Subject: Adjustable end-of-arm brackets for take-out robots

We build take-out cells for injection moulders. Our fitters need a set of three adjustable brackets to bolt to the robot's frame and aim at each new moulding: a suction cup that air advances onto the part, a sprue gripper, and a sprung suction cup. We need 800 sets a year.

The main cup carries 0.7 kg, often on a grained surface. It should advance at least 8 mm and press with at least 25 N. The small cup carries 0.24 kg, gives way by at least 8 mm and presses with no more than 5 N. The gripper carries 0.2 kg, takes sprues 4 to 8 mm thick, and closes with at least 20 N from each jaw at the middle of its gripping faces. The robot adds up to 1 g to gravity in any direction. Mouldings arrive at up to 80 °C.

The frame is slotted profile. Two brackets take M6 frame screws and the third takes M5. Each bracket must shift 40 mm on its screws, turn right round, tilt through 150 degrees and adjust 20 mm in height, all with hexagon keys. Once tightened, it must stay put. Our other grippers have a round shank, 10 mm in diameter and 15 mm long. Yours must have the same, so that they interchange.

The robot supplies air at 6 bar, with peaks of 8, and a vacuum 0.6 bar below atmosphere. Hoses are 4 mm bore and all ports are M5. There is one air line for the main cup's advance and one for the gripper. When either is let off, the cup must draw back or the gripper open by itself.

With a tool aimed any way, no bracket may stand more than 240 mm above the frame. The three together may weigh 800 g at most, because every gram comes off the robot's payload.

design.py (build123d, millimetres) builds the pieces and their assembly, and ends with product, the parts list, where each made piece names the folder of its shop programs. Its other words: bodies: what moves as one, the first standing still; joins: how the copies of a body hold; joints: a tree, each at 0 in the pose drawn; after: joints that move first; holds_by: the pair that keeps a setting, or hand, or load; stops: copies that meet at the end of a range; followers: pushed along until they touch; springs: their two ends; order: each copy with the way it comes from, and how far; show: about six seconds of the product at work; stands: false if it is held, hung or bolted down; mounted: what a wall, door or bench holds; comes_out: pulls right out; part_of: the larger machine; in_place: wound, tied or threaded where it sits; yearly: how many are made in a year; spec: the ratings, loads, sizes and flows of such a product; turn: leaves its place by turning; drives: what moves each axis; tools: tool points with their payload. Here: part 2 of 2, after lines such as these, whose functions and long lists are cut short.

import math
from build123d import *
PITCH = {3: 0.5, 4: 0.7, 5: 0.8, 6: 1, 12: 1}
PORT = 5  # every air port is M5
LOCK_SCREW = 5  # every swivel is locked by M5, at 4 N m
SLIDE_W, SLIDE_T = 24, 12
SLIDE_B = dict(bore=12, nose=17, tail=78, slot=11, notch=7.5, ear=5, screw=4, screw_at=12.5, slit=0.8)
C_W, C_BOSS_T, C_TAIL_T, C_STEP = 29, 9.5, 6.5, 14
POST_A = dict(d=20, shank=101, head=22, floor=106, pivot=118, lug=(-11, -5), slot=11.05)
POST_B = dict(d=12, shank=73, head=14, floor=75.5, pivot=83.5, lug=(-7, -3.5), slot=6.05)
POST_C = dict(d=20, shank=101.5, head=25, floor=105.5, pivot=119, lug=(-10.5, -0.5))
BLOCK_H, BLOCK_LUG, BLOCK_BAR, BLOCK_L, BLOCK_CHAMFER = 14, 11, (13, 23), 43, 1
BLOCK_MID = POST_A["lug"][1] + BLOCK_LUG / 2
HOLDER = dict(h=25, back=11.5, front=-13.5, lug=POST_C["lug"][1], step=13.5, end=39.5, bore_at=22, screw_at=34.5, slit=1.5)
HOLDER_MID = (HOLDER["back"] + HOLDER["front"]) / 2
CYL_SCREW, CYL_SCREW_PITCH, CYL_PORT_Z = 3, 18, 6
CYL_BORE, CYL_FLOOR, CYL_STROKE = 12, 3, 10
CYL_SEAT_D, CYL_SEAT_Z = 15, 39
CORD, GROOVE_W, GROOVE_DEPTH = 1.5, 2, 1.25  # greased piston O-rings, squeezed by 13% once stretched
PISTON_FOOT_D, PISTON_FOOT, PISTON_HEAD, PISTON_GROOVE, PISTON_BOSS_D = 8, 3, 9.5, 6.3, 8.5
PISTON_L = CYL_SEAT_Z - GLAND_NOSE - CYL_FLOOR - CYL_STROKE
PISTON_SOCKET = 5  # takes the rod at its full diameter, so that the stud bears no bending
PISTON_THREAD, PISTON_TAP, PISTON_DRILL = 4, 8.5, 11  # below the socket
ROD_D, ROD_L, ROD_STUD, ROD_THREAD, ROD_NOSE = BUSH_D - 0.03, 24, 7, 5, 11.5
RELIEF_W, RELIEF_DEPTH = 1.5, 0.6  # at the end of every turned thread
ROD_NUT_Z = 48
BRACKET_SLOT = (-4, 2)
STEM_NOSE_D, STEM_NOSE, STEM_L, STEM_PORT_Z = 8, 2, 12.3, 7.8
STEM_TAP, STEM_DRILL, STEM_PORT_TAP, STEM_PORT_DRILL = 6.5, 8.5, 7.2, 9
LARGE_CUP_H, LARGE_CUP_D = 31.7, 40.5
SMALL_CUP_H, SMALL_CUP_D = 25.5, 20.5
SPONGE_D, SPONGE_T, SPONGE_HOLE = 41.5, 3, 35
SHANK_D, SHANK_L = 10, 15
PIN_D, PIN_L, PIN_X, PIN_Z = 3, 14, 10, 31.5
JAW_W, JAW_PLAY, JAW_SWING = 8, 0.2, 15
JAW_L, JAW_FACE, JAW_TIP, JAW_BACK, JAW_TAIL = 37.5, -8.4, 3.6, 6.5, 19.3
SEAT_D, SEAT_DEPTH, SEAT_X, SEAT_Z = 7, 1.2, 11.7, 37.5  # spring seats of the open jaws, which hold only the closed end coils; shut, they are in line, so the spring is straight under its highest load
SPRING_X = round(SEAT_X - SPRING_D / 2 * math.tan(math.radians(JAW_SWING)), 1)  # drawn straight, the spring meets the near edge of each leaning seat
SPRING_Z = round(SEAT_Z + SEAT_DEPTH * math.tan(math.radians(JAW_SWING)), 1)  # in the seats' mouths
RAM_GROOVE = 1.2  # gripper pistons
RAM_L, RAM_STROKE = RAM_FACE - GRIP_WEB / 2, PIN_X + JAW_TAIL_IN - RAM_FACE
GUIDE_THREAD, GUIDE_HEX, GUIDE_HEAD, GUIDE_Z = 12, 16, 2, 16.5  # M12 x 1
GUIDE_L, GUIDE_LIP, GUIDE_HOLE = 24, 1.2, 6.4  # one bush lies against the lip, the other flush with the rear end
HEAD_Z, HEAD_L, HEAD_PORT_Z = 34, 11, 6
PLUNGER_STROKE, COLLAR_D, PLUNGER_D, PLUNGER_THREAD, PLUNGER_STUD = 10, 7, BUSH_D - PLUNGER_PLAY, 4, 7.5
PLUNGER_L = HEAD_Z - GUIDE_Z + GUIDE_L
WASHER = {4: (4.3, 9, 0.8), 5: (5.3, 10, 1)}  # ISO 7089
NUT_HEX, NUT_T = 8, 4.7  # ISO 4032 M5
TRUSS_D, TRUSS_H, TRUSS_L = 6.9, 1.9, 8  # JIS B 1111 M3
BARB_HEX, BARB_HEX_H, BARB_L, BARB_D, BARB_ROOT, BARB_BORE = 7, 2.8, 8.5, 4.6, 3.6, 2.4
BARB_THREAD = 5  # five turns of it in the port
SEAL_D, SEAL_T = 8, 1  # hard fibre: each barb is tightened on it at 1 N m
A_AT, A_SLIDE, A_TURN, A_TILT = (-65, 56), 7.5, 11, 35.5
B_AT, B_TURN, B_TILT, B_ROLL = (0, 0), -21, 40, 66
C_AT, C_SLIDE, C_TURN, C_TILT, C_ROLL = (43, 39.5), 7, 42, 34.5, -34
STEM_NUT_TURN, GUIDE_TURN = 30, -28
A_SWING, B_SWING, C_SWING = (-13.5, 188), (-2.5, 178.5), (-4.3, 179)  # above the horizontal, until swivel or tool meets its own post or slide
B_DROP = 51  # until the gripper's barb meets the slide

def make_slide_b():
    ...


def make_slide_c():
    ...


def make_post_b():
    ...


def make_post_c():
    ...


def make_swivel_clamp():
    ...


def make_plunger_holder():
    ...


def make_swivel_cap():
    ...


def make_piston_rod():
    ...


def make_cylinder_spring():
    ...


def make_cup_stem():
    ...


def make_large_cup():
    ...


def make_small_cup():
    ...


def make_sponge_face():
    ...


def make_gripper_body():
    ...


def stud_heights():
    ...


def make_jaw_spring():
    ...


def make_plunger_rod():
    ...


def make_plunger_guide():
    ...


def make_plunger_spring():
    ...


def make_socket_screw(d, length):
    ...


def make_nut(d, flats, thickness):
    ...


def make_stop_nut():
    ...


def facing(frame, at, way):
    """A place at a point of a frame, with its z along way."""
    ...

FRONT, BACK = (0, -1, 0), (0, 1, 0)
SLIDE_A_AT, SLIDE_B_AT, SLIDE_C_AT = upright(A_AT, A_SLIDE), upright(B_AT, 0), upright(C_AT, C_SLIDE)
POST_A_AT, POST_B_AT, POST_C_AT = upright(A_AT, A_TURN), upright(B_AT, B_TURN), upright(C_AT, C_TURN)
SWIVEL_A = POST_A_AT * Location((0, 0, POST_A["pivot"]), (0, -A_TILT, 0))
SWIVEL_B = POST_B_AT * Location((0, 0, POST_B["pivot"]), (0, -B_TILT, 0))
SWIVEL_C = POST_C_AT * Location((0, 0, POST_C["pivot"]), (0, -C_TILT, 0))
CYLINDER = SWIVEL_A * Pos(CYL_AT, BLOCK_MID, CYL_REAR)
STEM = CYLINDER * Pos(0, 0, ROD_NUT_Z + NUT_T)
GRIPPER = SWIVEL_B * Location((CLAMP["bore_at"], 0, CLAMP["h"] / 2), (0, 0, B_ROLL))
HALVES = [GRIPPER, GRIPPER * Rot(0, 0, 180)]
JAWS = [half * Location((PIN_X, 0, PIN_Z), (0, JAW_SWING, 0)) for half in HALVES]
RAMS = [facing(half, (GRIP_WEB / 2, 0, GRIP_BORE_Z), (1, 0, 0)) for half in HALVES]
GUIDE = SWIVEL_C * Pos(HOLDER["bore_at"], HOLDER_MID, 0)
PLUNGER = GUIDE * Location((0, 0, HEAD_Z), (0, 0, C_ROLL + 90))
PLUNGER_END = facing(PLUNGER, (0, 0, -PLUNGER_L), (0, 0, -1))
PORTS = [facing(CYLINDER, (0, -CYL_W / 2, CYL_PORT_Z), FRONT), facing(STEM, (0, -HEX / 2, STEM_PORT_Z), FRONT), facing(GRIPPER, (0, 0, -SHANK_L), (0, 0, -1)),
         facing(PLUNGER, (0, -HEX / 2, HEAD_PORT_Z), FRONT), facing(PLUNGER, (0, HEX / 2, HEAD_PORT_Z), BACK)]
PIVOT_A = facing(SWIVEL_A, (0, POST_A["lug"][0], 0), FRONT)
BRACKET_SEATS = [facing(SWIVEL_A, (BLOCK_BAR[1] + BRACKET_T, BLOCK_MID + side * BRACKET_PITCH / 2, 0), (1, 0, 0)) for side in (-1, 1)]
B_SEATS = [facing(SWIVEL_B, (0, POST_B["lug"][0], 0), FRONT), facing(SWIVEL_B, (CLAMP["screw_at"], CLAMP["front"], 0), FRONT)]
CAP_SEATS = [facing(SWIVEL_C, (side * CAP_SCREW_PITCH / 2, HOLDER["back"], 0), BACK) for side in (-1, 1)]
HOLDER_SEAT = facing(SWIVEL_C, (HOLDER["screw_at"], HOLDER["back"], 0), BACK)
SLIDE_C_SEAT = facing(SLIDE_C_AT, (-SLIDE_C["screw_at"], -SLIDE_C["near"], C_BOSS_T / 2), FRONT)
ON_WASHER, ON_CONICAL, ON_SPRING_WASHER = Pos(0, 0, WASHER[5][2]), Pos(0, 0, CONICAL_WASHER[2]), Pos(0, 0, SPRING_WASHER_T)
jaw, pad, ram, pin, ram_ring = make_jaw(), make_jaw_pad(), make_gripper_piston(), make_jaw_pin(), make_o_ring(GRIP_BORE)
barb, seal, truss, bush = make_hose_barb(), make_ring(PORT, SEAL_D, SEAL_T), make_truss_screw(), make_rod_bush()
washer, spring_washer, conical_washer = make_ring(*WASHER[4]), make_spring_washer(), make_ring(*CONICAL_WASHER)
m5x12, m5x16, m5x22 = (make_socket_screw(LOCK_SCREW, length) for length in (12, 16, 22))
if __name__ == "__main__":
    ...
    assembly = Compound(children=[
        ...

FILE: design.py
        CYLINDER * Pos(0, 0, CYL_FLOOR + PISTON_HEAD) * make_cylinder_spring(),  # Cylinder spring-1
        CYLINDER * Pos(0, 0, CYL_FLOOR + PISTON_L - PISTON_SOCKET) * make_piston_rod(),  # Piston rod-1
        CYLINDER * Location((0, 0, ROD_NUT_Z), (0, 0, STEM_NUT_TURN)) * make_nut(ROD_THREAD, NUT_HEX, NUT_T),  # Nut M5-1
        STEM * make_cup_stem(),  # Cup stem-1
        STEM * Pos(0, 0, STEM_L) * make_large_cup(),  # Large cup-1
        STEM * Pos(0, 0, STEM_L + LARGE_CUP_H) * make_sponge_face(),  # Sponge face-1
        SLIDE_B_AT * make_slide_b(),  # Slide B-1
        facing(SLIDE_B_AT, (-SLIDE_B["screw_at"], -SLIDE_B["ear"], SLIDE_T / 2), FRONT) * make_socket_screw(4, 16),  # Clamp screw B-1
        POST_B_AT * make_post_b(),  # Post B-1
        SWIVEL_B * make_swivel_clamp(),  # Swivel clamp-1
        *[seat * ON_CONICAL * m5x16 for seat in B_SEATS],  # Screw M5x16
        PIVOT_A * ON_WASHER * ON_SPRING_WASHER * make_socket_screw(LOCK_SCREW, 25),  # Screw M5x25-1
        GRIPPER * make_gripper_body(),  # Gripper body-1
        *[place * ram for place in RAMS],  # Gripper piston
        *[place * Pos(0, 0, RAM_GROOVE + GROOVE_W / 2) * ram_ring for place in RAMS],  # Gripper O-ring
        *[place * jaw for place in JAWS],  # Jaw
        *[place * Location((JAW_FACE, 0, stud_heights()[1]), (0, 90, 0)) * pad for place in JAWS],  # Jaw pad
        *[facing(GRIPPER, (side * PIN_X, -PIN_L / 2, PIN_Z), BACK) * pin for side in (1, -1)],  # Jaw pin
        facing(GRIPPER, (-SPRING_X, 0, SPRING_Z), (1, 0, 0)) * make_jaw_spring(),  # Jaw spring-1
        SLIDE_C_AT * make_slide_c(),  # Slide C-1
        SLIDE_C_SEAT * washer,  # Washer M4-1
        SLIDE_C_SEAT * Pos(0, 0, WASHER[4][2]) * make_socket_screw(4, 25),  # Clamp screw C-1
        POST_C_AT * make_post_c(),  # Post C-1
        SWIVEL_C * make_plunger_holder(),  # Plunger holder-1
        SWIVEL_C * Location((0, POST_C["lug"][0], 0), (-90, 0, 0)) * make_swivel_cap(),  # Swivel cap-1
        *[seat * m5x22 for seat in (*(s * ON_SPRING_WASHER for s in CAP_SEATS), HOLDER_SEAT)],  # Screw M5x22
        GUIDE * Location((0, 0, GUIDE_Z), (0, 0, GUIDE_TURN)) * make_plunger_guide(),  # Plunger guide-1
        GUIDE * Pos(0, 0, GUIDE_Z + GUIDE_HEAD) * make_plunger_spring(),  # Plunger spring-1
        PLUNGER * make_plunger_rod(),  # Plunger rod-1
        PLUNGER_END * washer,  # Washer M4-2
        PLUNGER_END * Pos(0, 0, WASHER[4][2]) * make_stop_nut(),  # Stop nut-1
        PLUNGER * Pos(0, 0, HEAD_L) * make_small_cup(),  # Small cup-1
        *[seat * conical_washer for seat in (*BRACKET_SEATS, *B_SEATS)],  # Conical spring washer
        *[seat * spring_washer for seat in (PIVOT_A * ON_WASHER, *CAP_SEATS)],  # Spring washer
        *[port * seal for port in PORTS],  # Sealing washer
        *[port * Pos(0, 0, SEAL_T) * barb for port in PORTS],  # Hose barb
    ])


# ---- The product
def point(frame, x=0, y=0, z=0):
    return [round(v, 4) for v in (frame * Pos(x, y, z)).position]


def way(frame, x=0, y=0, z=0):
    return [round(v, 6) for v in (frame * Pos(x, y, z)).position - frame.position]


def copies(name, *numbers):
    return [f"{name}-{n}" for n in numbers or (1,)]


def made(name, material, finish, **more):
    return {name: {"folder": name.lower().replace(" ", "_"), "material": material, "finish": finish, **more}}


def thread(male, d, start, end):
    return {"male": male, "d": d, "pitch": PITCH[d], "from": [0, 0, start], "to": [0, 0, end]}


def port_steps(number):
    out = way(PORTS[number - 1], z=1)
    return [{"put": copies("Sealing washer", number), "from": out, "travel": 10}, {"put": copies("Hose barb", number), "from": out, "travel": 10}]


def put(names, frame, x=0, y=0, z=0, travel=30):
    return {"put": names.split(", "), "from": way(frame, x, y, z), "travel": travel}


AIMED = {"post A.turn": 30, "tilt A": -A_TILT, "post B.turn": 40, "tilt B": 10 - B_TILT, "roll B": -B_ROLL, "post C.turn": 45, "tilt C": -C_TILT}
LOWERED = {"post A.slide": -30, "post B.slide": -5, "post C.slide": -15}
VACUUM, PEAK_AIR = 0.6, 8  # bar
RAM_FORCE = 51  # N at 6 bar
ALUMINIUM, BRASS, STEEL = "aluminium 6061-T6", "brass C360", "stainless steel"
ANODISED, BLACK = "anodised aluminium", "black anodised"

product = {
    "name": "Adjustable suction cup and sprue gripper brackets for a take-out robot",
    "yearly": 800,
    "pieces": {
        **{k: v for name in ("Slide A", "Slide B", "Slide C", "Post A", "Post B", "Post C", "Swivel block", "Swivel clamp", "Swivel cap", "Cylinder cap", "Jaw") for k, v in made(name, ALUMINIUM, ANODISED).items()},
        **made("Plunger holder", ALUMINIUM, ANODISED, threads=[{"male": False, "d": GUIDE_THREAD, "pitch": PITCH[GUIDE_THREAD], "from": [HOLDER["bore_at"], HOLDER_MID, HOLDER["h"] / 2], "to": [HOLDER["bore_at"], HOLDER_MID, -HOLDER["h"] / 2]}]),
        **made("Cylinder bracket", "steel DC01", "nickel"),
        **made("Cylinder body", ALUMINIUM, BLACK),
        **made("Cylinder piston", BRASS, "brass", threads=[thread(False, PISTON_THREAD, PISTON_L - PISTON_SOCKET, PISTON_L - PISTON_SOCKET - PISTON_TAP)]),
        **made("Piston rod", "stainless steel 303", STEEL, threads=[thread(True, PISTON_THREAD, -RELIEF_W, -ROD_STUD), thread(True, ROD_THREAD, ROD_L + RELIEF_W, ROD_L + ROD_NOSE)]),
        **made("Cylinder spring", "spring steel", "phosphated steel"),
        **made("Cup stem", BRASS, "nickel", threads=[thread(False, ROD_THREAD, 0, STEM_TAP)]),
        **made("Large cup", "silicone", "translucent white"),
        **made("Sponge face", "foam", "#f0552e plastic"),  # closed-cell silicone sponge
        **made("Gripper body", ALUMINIUM, BLACK),
        **made("Gripper piston", "acetal (POM)", "#26262c plastic"),
        **made("Jaw pad", "silicone", "#f5286a plastic"),
        **made("Jaw spring", "spring steel", "blackened steel"),
        **made("Plunger rod", "free-cutting steel 11SMnPb30", "nickel", threads=[thread(True, PLUNGER_THREAD, -PLUNGER_L - RELIEF_W, -PLUNGER_L - PLUNGER_STUD)]),
        **made("Plunger guide", BRASS, "nickel", threads=[thread(True, GUIDE_THREAD, -RELIEF_W, -GUIDE_L)]),
        **made("Plunger spring", "stainless steel 304", STEEL),
        **made("Small cup", "silicone", "#f03414 plastic"),
        "Clamp screw A": {"bought": "ISO4762 M6x16", "finish": "blackened steel"},
        "Clamp screw B": {"bought": "ISO4762 M4x16", "finish": "blackened steel"},
        "Clamp screw C": {"bought": "ISO4762 M4x25", "finish": STEEL},
        "Bracket screw": {"bought": "ISO4762 M5x12", "finish": "blackened steel"},
        "Screw M5x16": {"bought": "ISO4762 M5x16", "finish": STEEL},
        "Screw M5x22": {"bought": "ISO4762 M5x22", "finish": STEEL},
        "Screw M5x25": {"bought": "ISO4762 M5x25", "finish": STEEL},
        "Washer M4": {"bought": "ISO7089 M4", "finish": STEEL},
        "Washer M5": {"bought": "ISO7089 M5", "finish": STEEL},
        "Nut M5": {"bought": "ISO4032 M5", "finish": "nickel"},
        "Stop nut": {"bought": "ISO10511 M4", "finish": STEEL},
        "Conical spring washer": {"bought": "conical spring lock washer M5, NF E 25-511 narrow, 5.1 x 10.2 x 1", "material": STEEL, "finish": STEEL, "grams": 0.48},
        "Spring washer": {"bought": "spring lock washer M5, DIN 7980, square section, 5.1 x 8.8 x 1.6", "material": STEEL, "finish": STEEL, "grams": 0.42},
        "Cylinder screw": {"bought": "truss head screw M3x8, cross recess, JIS B 1111, with thread lock patch", "material": "steel", "finish": "nickel", "grams": 0.7, "threads": [thread(True, CYL_SCREW, 0, -TRUSS_L)]},
        "Hose barb": {"bought": "miniature hose barb fitting M5, hose 4 mm, straight, nickel-plated brass", "material": "brass", "finish": "nickel", "grams": 1.9, "threads": [thread(True, PORT, 0, -BARB_THREAD)]},
        "Sealing washer": {"bought": "sealing washer M5, 5 x 8 x 1, hard red vulcanised fibre", "material": "vulcanised fibre", "finish": "#d8261e plastic", "grams": 0.04},
        "Cylinder O-ring": {"bought": "ORING 9x1.5", "material": "rubber NBR"},
        "Gripper O-ring": {"bought": "ORING 8x1.5", "material": "rubber NBR"},
        "Jaw pin": {"bought": "hardened dowel pin 3 m6 x 14, steel, ISO 8734", "material": "hardened steel, 60 HRC", "finish": "ground steel", "grams": 0.78},
        "Rod bush": {"bought": "wrapped composite bush 6 x 8 x 4, ISO 3547", "material": "mild steel strip with sintered bronze and PTFE lining", "finish": "tin-plated steel", "grams": 0.66},
        "Circlip": {"bought": "bore circlip DIN 472 15 x 1, groove 15.7 x 1.1", "material": "spring steel", "finish": "blackened spring steel", "grams": 0.57},
    },
    "bodies": {
        "slides": [],
        "post A": ["Post A-1", "Screw M5x25-1", "Spring washer-1", "Washer M5-1"],
        "swivel A": ["Swivel block-1", *copies("Conical spring washer", 1, 2), *copies("Bracket screw", 1, 2)],
        "cylinder A": ["Cylinder bracket-1", "Cylinder body-1", "Cylinder cap-1", "Rod bush-1", "Circlip-1", "Cylinder spring-1", "Sealing washer-1", "Hose barb-1", *copies("Cylinder screw", 1, 2, 3, 4)],
        "cup A": ["Cylinder piston-1", "Cylinder O-ring-1", "Piston rod-1", "Nut M5-1", "Cup stem-1", "Large cup-1", "Sponge face-1", "Sealing washer-2", "Hose barb-2"],
        "post B": ["Post B-1", "Screw M5x16-1", "Conical spring washer-3"],
        "swivel B": ["Swivel clamp-1", "Screw M5x16-2", "Conical spring washer-4"],
        "gripper": ["Gripper body-1", *copies("Jaw pin", 1, 2), "Jaw spring-1", "Sealing washer-3", "Hose barb-3"],
        **{f"piston {n}": [f"Gripper piston-{n}", f"Gripper O-ring-{n}"] for n in (1, 2)},
        **{f"jaw {n}": [f"Jaw-{n}", f"Jaw pad-{n}"] for n in (1, 2)},
        "post C": ["Post C-1"],
        "swivel C": ["Plunger holder-1", "Swivel cap-1", *copies("Screw M5x22", 1, 2, 3), *copies("Spring washer", 2, 3), "Plunger guide-1", *copies("Rod bush", 2, 3), "Plunger spring-1"],
        "cup C": ["Plunger rod-1", "Washer M4-2", "Stop nut-1", "Small cup-1", *copies("Sealing washer", 4, 5), *copies("Hose barb", 4, 5)],
    },
    "joins": [
        ["Rod bush-1", "Cylinder cap-1", "press"], ["Circlip-1", "Cylinder body-1", "snap"],
        *[[bush, "Plunger guide-1", "press"] for bush in copies("Rod bush", 2, 3)],
        ["Piston rod-1", "Cylinder piston-1", "glue"], ["Cup stem-1", "Piston rod-1", "glue"],  # anaerobic thread lock; in the stem it also seals the vacuum
        ["Large cup-1", "Cup stem-1", "snap"], ["Small cup-1", "Plunger rod-1", "snap"],  # the necks are stretched over the nipples
        ["Sponge face-1", "Large cup-1", "glue"],  # RTV silicone
        *[[f"Jaw pin-{n}", "Gripper body-1", "press"] for n in (1, 2)],
        *[[f"Jaw pad-{n}", f"Jaw-{n}", "snap"] for n in (1, 2)],  # the barbs of the soft studs are pushed through, wetted
    ],
    "joints": [
        {"name": "post A", "type": "turn-slide", "on": "slides", "moves": "post A", "at": point(POST_A_AT, z=SLIDE_T / 2), "axis": [0, 0, 1], "range": {"slide": [SLIDE_T - POST_A["shank"], 0], "turn": [-180, 180]}, "comes_out": True, "holds_by": ["Slide A-1", "Post A-1"], "after": {"tilt B": -B_TILT}},
        {"name": "tilt A", "type": "hinge", "on": "post A", "moves": "swivel A", "at": point(SWIVEL_A, y=POST_A["lug"][1]), "axis": way(SWIVEL_A, y=-1), "range": [end - A_TILT for end in A_SWING], "holds_by": ["Swivel block-1", "Post A-1"]},
        {"name": "bracket A", "type": "slide", "on": "swivel A", "moves": "cylinder A", "at": point(SWIVEL_A, x=BLOCK_BAR[1], y=BLOCK_MID), "axis": way(SWIVEL_A, z=1), "range": [-end for end in BRACKET_SLOT[::-1]], "holds_by": ["Cylinder bracket-1", "Swivel block-1"]},
        {"name": "stroke A", "type": "slide", "on": "cylinder A", "moves": "cup A", "at": point(CYLINDER, z=CYL_SEAT_Z), "axis": way(CYLINDER, z=1), "range": [0, CYL_STROKE]},
        {"name": "post B", "type": "turn-slide", "on": "slides", "moves": "post B", "at": point(POST_B_AT, z=SLIDE_T / 2), "axis": [0, 0, 1], "range": {"slide": [-B_DROP, 0], "turn": [-180, 180]}, "comes_out": True, "holds_by": ["Slide B-1", "Post B-1"], "after": {"tilt B": -B_TILT}},
        {"name": "tilt B", "type": "hinge", "on": "post B", "moves": "swivel B", "at": point(SWIVEL_B, y=POST_B["lug"][1]), "axis": way(SWIVEL_B, y=-1), "range": [end - B_TILT for end in B_SWING], "holds_by": ["Swivel clamp-1", "Post B-1"], "after": {"post B.turn": 90 - B_TURN, "roll B": 90 - B_ROLL}},
        {"name": "roll B", "type": "hinge", "on": "swivel B", "moves": "gripper", "at": point(GRIPPER, z=-SHANK_L / 2), "axis": way(GRIPPER, z=1), "holds_by": ["Swivel clamp-1", "Gripper body-1"]},
        *[{"name": f"piston {n}", "type": "slide", "on": "gripper", "moves": f"piston {n}", "at": point(place, z=RAM_L / 2), "axis": way(place, z=1), "range": [0, round(RAM_STROKE, 2)]} for n, place in enumerate(RAMS, 1)],
        *[{"name": f"jaw {n}", "type": "hinge", "on": "gripper", "moves": f"jaw {n}", "at": point(place), "axis": way(place, y=-1), "range": [0, JAW_SWING]} for n, place in enumerate(JAWS, 1)],
        {"name": "post C", "type": "turn-slide", "on": "slides", "moves": "post C", "at": point(POST_C_AT, z=C_BOSS_T / 2), "axis": [0, 0, 1], "range": {"slide": [C_BOSS_T - POST_C["shank"], 0], "turn": [-180, 180]}, "comes_out": True, "holds_by": ["Slide C-1", "Post C-1"]},
        {"name": "tilt C", "type": "hinge", "on": "post C", "moves": "swivel C", "at": point(SWIVEL_C, y=HOLDER["lug"]), "axis": way(SWIVEL_C, y=-1), "range": [end - C_TILT for end in C_SWING], "holds_by": ["Plunger holder-1", "Post C-1"], "after": {"post C.turn": 90}},
        {"name": "plunger C", "type": "turn-slide", "on": "swivel C", "moves": "cup C", "at": point(GUIDE, z=GUIDE_Z), "axis": way(GUIDE, z=-1), "range": {"slide": [0, PLUNGER_STROKE], "turn": [-180, 180]}},
    ],
    "stops": [
        {"joint": "stroke A", "at": 0, "between": ["Cylinder piston-1", "Cylinder body-1"]}, {"joint": "stroke A", "at": CYL_STROKE, "between": ["Cylinder piston-1", "Cylinder cap-1"]},
        {"joint": "plunger C.slide", "at": 0, "between": ["Washer M4-2", "Plunger guide-1"]}, {"joint": "plunger C.slide", "at": PLUNGER_STROKE, "between": ["Plunger rod-1", "Plunger guide-1"]},
        *[{"joint": f"piston {n}", "at": 0, "between": [f"Gripper piston-{n}", "Gripper body-1"]} for n in (1, 2)],
        *[{"joint": f"jaw {n}", "at": JAW_SWING, "between": [f"Jaw-{n}", "Gripper body-1"]} for n in (1, 2)],
    ],
    "followers": [{"joint": f"jaw {n}", "between": [f"Jaw-{n}", f"Gripper piston-{n}"], "toward": -1} for n in (1, 2)],
    "springs": [
        {"copy": "Cylinder spring-1", "from": ["cup A", point(CYLINDER, z=CYL_FLOOR + PISTON_HEAD)], "to": ["cylinder A", point(CYLINDER, z=CYL_SEAT_Z)]},
        {"copy": "Jaw spring-1", "from": ["jaw 2", point(GRIPPER, x=-SEAT_X, z=SEAT_Z)], "to": ["jaw 1", point(GRIPPER, x=SEAT_X, z=SEAT_Z)]},
        {"copy": "Plunger spring-1", "from": ["swivel C", point(GUIDE, z=GUIDE_Z + GUIDE_HEAD)], "to": ["cup C", point(PLUNGER)]},
    ],
    # Supply, all from the host robot through the M5 barbs, with no hose fitted: air at 6 bar to barbs 1 (cylinder) and 3 (gripper), vacuum of 0.6 bar to barb 4 (small cup), and from barb 5 on to barb 2 (large cup).
    # Letting the air off draws the cylinder in and opens the jaws. There is nothing electric.
    # Forces are those of the air at 6 and 8 bar, less the drag of the greased seals, before the return springs: the cup pushes with 28 N at full stroke, the jaws grip with 50 N in all, 25 mm from their pins.
    "drives": [
        {"joint": "stroke A", "by": ["Cylinder body-1", "Cylinder piston-1"], "rated": 61, "peak": 83, "speed": 300},
        *[{"joint": f"piston {n}", "by": ["Gripper body-1", f"Gripper piston-{n}"], "rated": RAM_FORCE, "peak": 70, "speed": 100} for n in (1, 2)],
    ],
    "tools": [
        {"on": "Sponge face-1", "at": point(STEM, z=STEM_L + LARGE_CUP_H + SPONGE_T), "payload_kg": 0.7},
        {"on": "Gripper body-1", "at": point(GRIPPER, z=PIN_Z + stud_heights()[1]), "payload_kg": 0.2},
        {"on": "Small cup-1", "at": point(PLUNGER, z=HEAD_L + SMALL_CUP_H), "payload_kg": 0.24},
    ],
    # Slide B goes on last, because it stands in the way of the key for clamp screw C
    "order": [
        {"put": ["Slide A-1", "Slide C-1"]},
        {"group": "rod A", "steps": [{"put": ["Cylinder piston-1"]}, {"put": ["Cylinder O-ring-1"], "in_place": "opened"}, put("Piston rod-1", CYLINDER, z=1)]},
        {"group": "cap A", "steps": [{"put": ["Cylinder cap-1"]}, put("Rod bush-1", CYLINDER, z=1)]},
        {"group": "tool A", "steps": [
            {"put": ["Cylinder body-1"]}, put("@rod A", CYLINDER, z=1, travel=50), put("Cylinder spring-1", CYLINDER, z=1, travel=50), put("@cap A", CYLINDER, z=1), put("Circlip-1", CYLINDER, z=1),
            put("Cylinder bracket-1", CYLINDER, z=1, travel=40), put(", ".join(copies("Cylinder screw", 1, 2, 3, 4)), CYLINDER, z=1), put("Nut M5-1", CYLINDER, z=1), put("Cup stem-1", CYLINDER, z=1),
            *port_steps(1), *port_steps(2), put("Large cup-1", CYLINDER, z=1), put("Sponge face-1", CYLINDER, z=1)]},
        {"group": "unit A", "steps": [
            {"put": ["Post A-1"]}, put("Swivel block-1", SWIVEL_A, x=1, travel=40), put("Washer M5-1", PIVOT_A, z=1), put("Spring washer-1", PIVOT_A, z=1), put("Screw M5x25-1", PIVOT_A, z=1),
            put("@tool A", SWIVEL_A, x=1), put("Conical spring washer-1", SWIVEL_A, y=-1), put("Conical spring washer-2", SWIVEL_A, y=1), put("Bracket screw-1, Bracket screw-2", SWIVEL_A, x=1, travel=45)]},
        put("@unit A", POST_A_AT, z=1), put("Clamp screw A-1", SLIDE_A_AT, y=-1),
        {"group": "tool C", "steps": [
            {"put": ["Plunger rod-1"]}, put("Plunger spring-1", GUIDE, z=-1, travel=55),
            {"group": "guide C", "steps": [{"put": ["Plunger guide-1"]}, put("Rod bush-2", GUIDE, z=-1), put("Rod bush-3", GUIDE, z=-1)]},
            put("@guide C", GUIDE, z=-1, travel=40), put("Washer M4-2", GUIDE, z=-1), put("Stop nut-1", GUIDE, z=-1),
            *port_steps(4), *port_steps(5), put("Small cup-1", GUIDE, z=1)]},
        {"group": "unit C", "steps": [
            {"put": ["Post C-1"]}, put("Swivel cap-1", SWIVEL_C, y=-1), put("Plunger holder-1", SWIVEL_C, x=1, travel=40), put("Spring washer-2, Spring washer-3", SWIVEL_C, y=1), put("Screw M5x22-1, Screw M5x22-2", SWIVEL_C, y=1),
            put("@tool C", GUIDE, z=1, travel=35), put("Screw M5x22-3", SWIVEL_C, y=1)]},
        put("@unit C", POST_C_AT, z=1), put("Washer M4-1", SLIDE_C_AT, y=-1, travel=5), put("Clamp screw C-1", SLIDE_C_AT, y=-1, travel=26),
        *[{"group": f"piston B{n}", "steps": [{"put": [f"Gripper piston-{n}"]}, {"put": [f"Gripper O-ring-{n}"], "in_place": "opened"}]} for n in (1, 2)],
        *[{"group": f"jaw B{n}", "steps": [{"put": [f"Jaw-{n}"]}, put(f"Jaw pad-{n}", place, x=-1, travel=12)]} for n, place in enumerate(JAWS, 1)],
        {"group": "tool B", "steps": [
            {"put": ["Gripper body-1"]}, put("@piston B1", HALVES[0], x=1), put("@piston B2", HALVES[1], x=1),
            put("@jaw B1", HALVES[0], x=1), put("Jaw pin-1", GRIPPER, y=-1), put("Jaw spring-1", HALVES[1], x=1), put("@jaw B2", HALVES[1], x=1), put("Jaw pin-2", GRIPPER, y=-1)]},
        {"group": "unit B", "steps": [
            {"put": ["Post B-1"]}, put("Swivel clamp-1", SWIVEL_B, x=1), put("Conical spring washer-3", SWIVEL_B, y=-1), put("Screw M5x16-1", SWIVEL_B, y=-1),
            put("@tool B", GRIPPER, z=1), put("Conical spring washer-4", SWIVEL_B, y=-1), put("Screw M5x16-2", SWIVEL_B, y=-1), *port_steps(3)]},
        put("Slide B-1", SLIDE_B_AT, y=-1), put("@unit B", POST_B_AT, z=1, travel=14), put("Clamp screw B-1", SLIDE_B_AT, y=-1),
    ],
    "show": [
        {"move": AIMED, "seconds": 1.4},
        {"move": LOWERED, "seconds": 0.6},
        {"move": {"stroke A": CYL_STROKE, "plunger C.slide": PLUNGER_STROKE}, "seconds": 0.7},
        {"move": {"piston 1": round(RAM_STROKE, 2), "piston 2": round(RAM_STROKE, 2)}, "seconds": 0.5},
        {"move": {"stroke A": 0, "plunger C.slide": 0}, "seconds": 0.7},
        {"move": {"piston 1": 0, "piston 2": 0}, "seconds": 0.5},
        {"move": dict.fromkeys(LOWERED, 0), "seconds": 0.6},
        {"move": dict.fromkeys(AIMED, 0), "seconds": 1.4},
    ],
    "stands": False,  # in use the slides are bolted to the frame
    "mounted": ["Slide A-1", "Slide B-1", "Slide C-1"],
    "part_of": "take-out robot's gripper frame",
    "spec": {
        "grams": 735,
        "flows": [
            {"of": "air", "bar": VACUUM, "in": point(STEM, z=STEM_L + LARGE_CUP_H + SPONGE_T / 2), "out": point(PORTS[1], z=BARB_L), "bore": 2},
            {"of": "air", "bar": VACUUM, "in": point(PLUNGER, z=HEAD_L + SMALL_CUP_H - 1), "out": point(PORTS[3], z=BARB_L), "bore": 2},
        ],
        "loads": [
            *[{"in": body, "bar": PEAK_AIR} for body in ("Cylinder body-1", "Gripper body-1")],
            *[{"on": copy, "newtons": newtons, "way": [0, 0, -1]} for copy, newtons in (("Cup stem-1", 14), ("Gripper body-1", 20), ("Plunger rod-1", 5))],
        ],
        "work": [{"drive": f"piston {n}", "by": "fluid", "out": f"jaw {n}", "travel": JAW_SWING - 1, "newtons": 575, "rated": RAM_FORCE} for n in (1, 2)],
    },
}
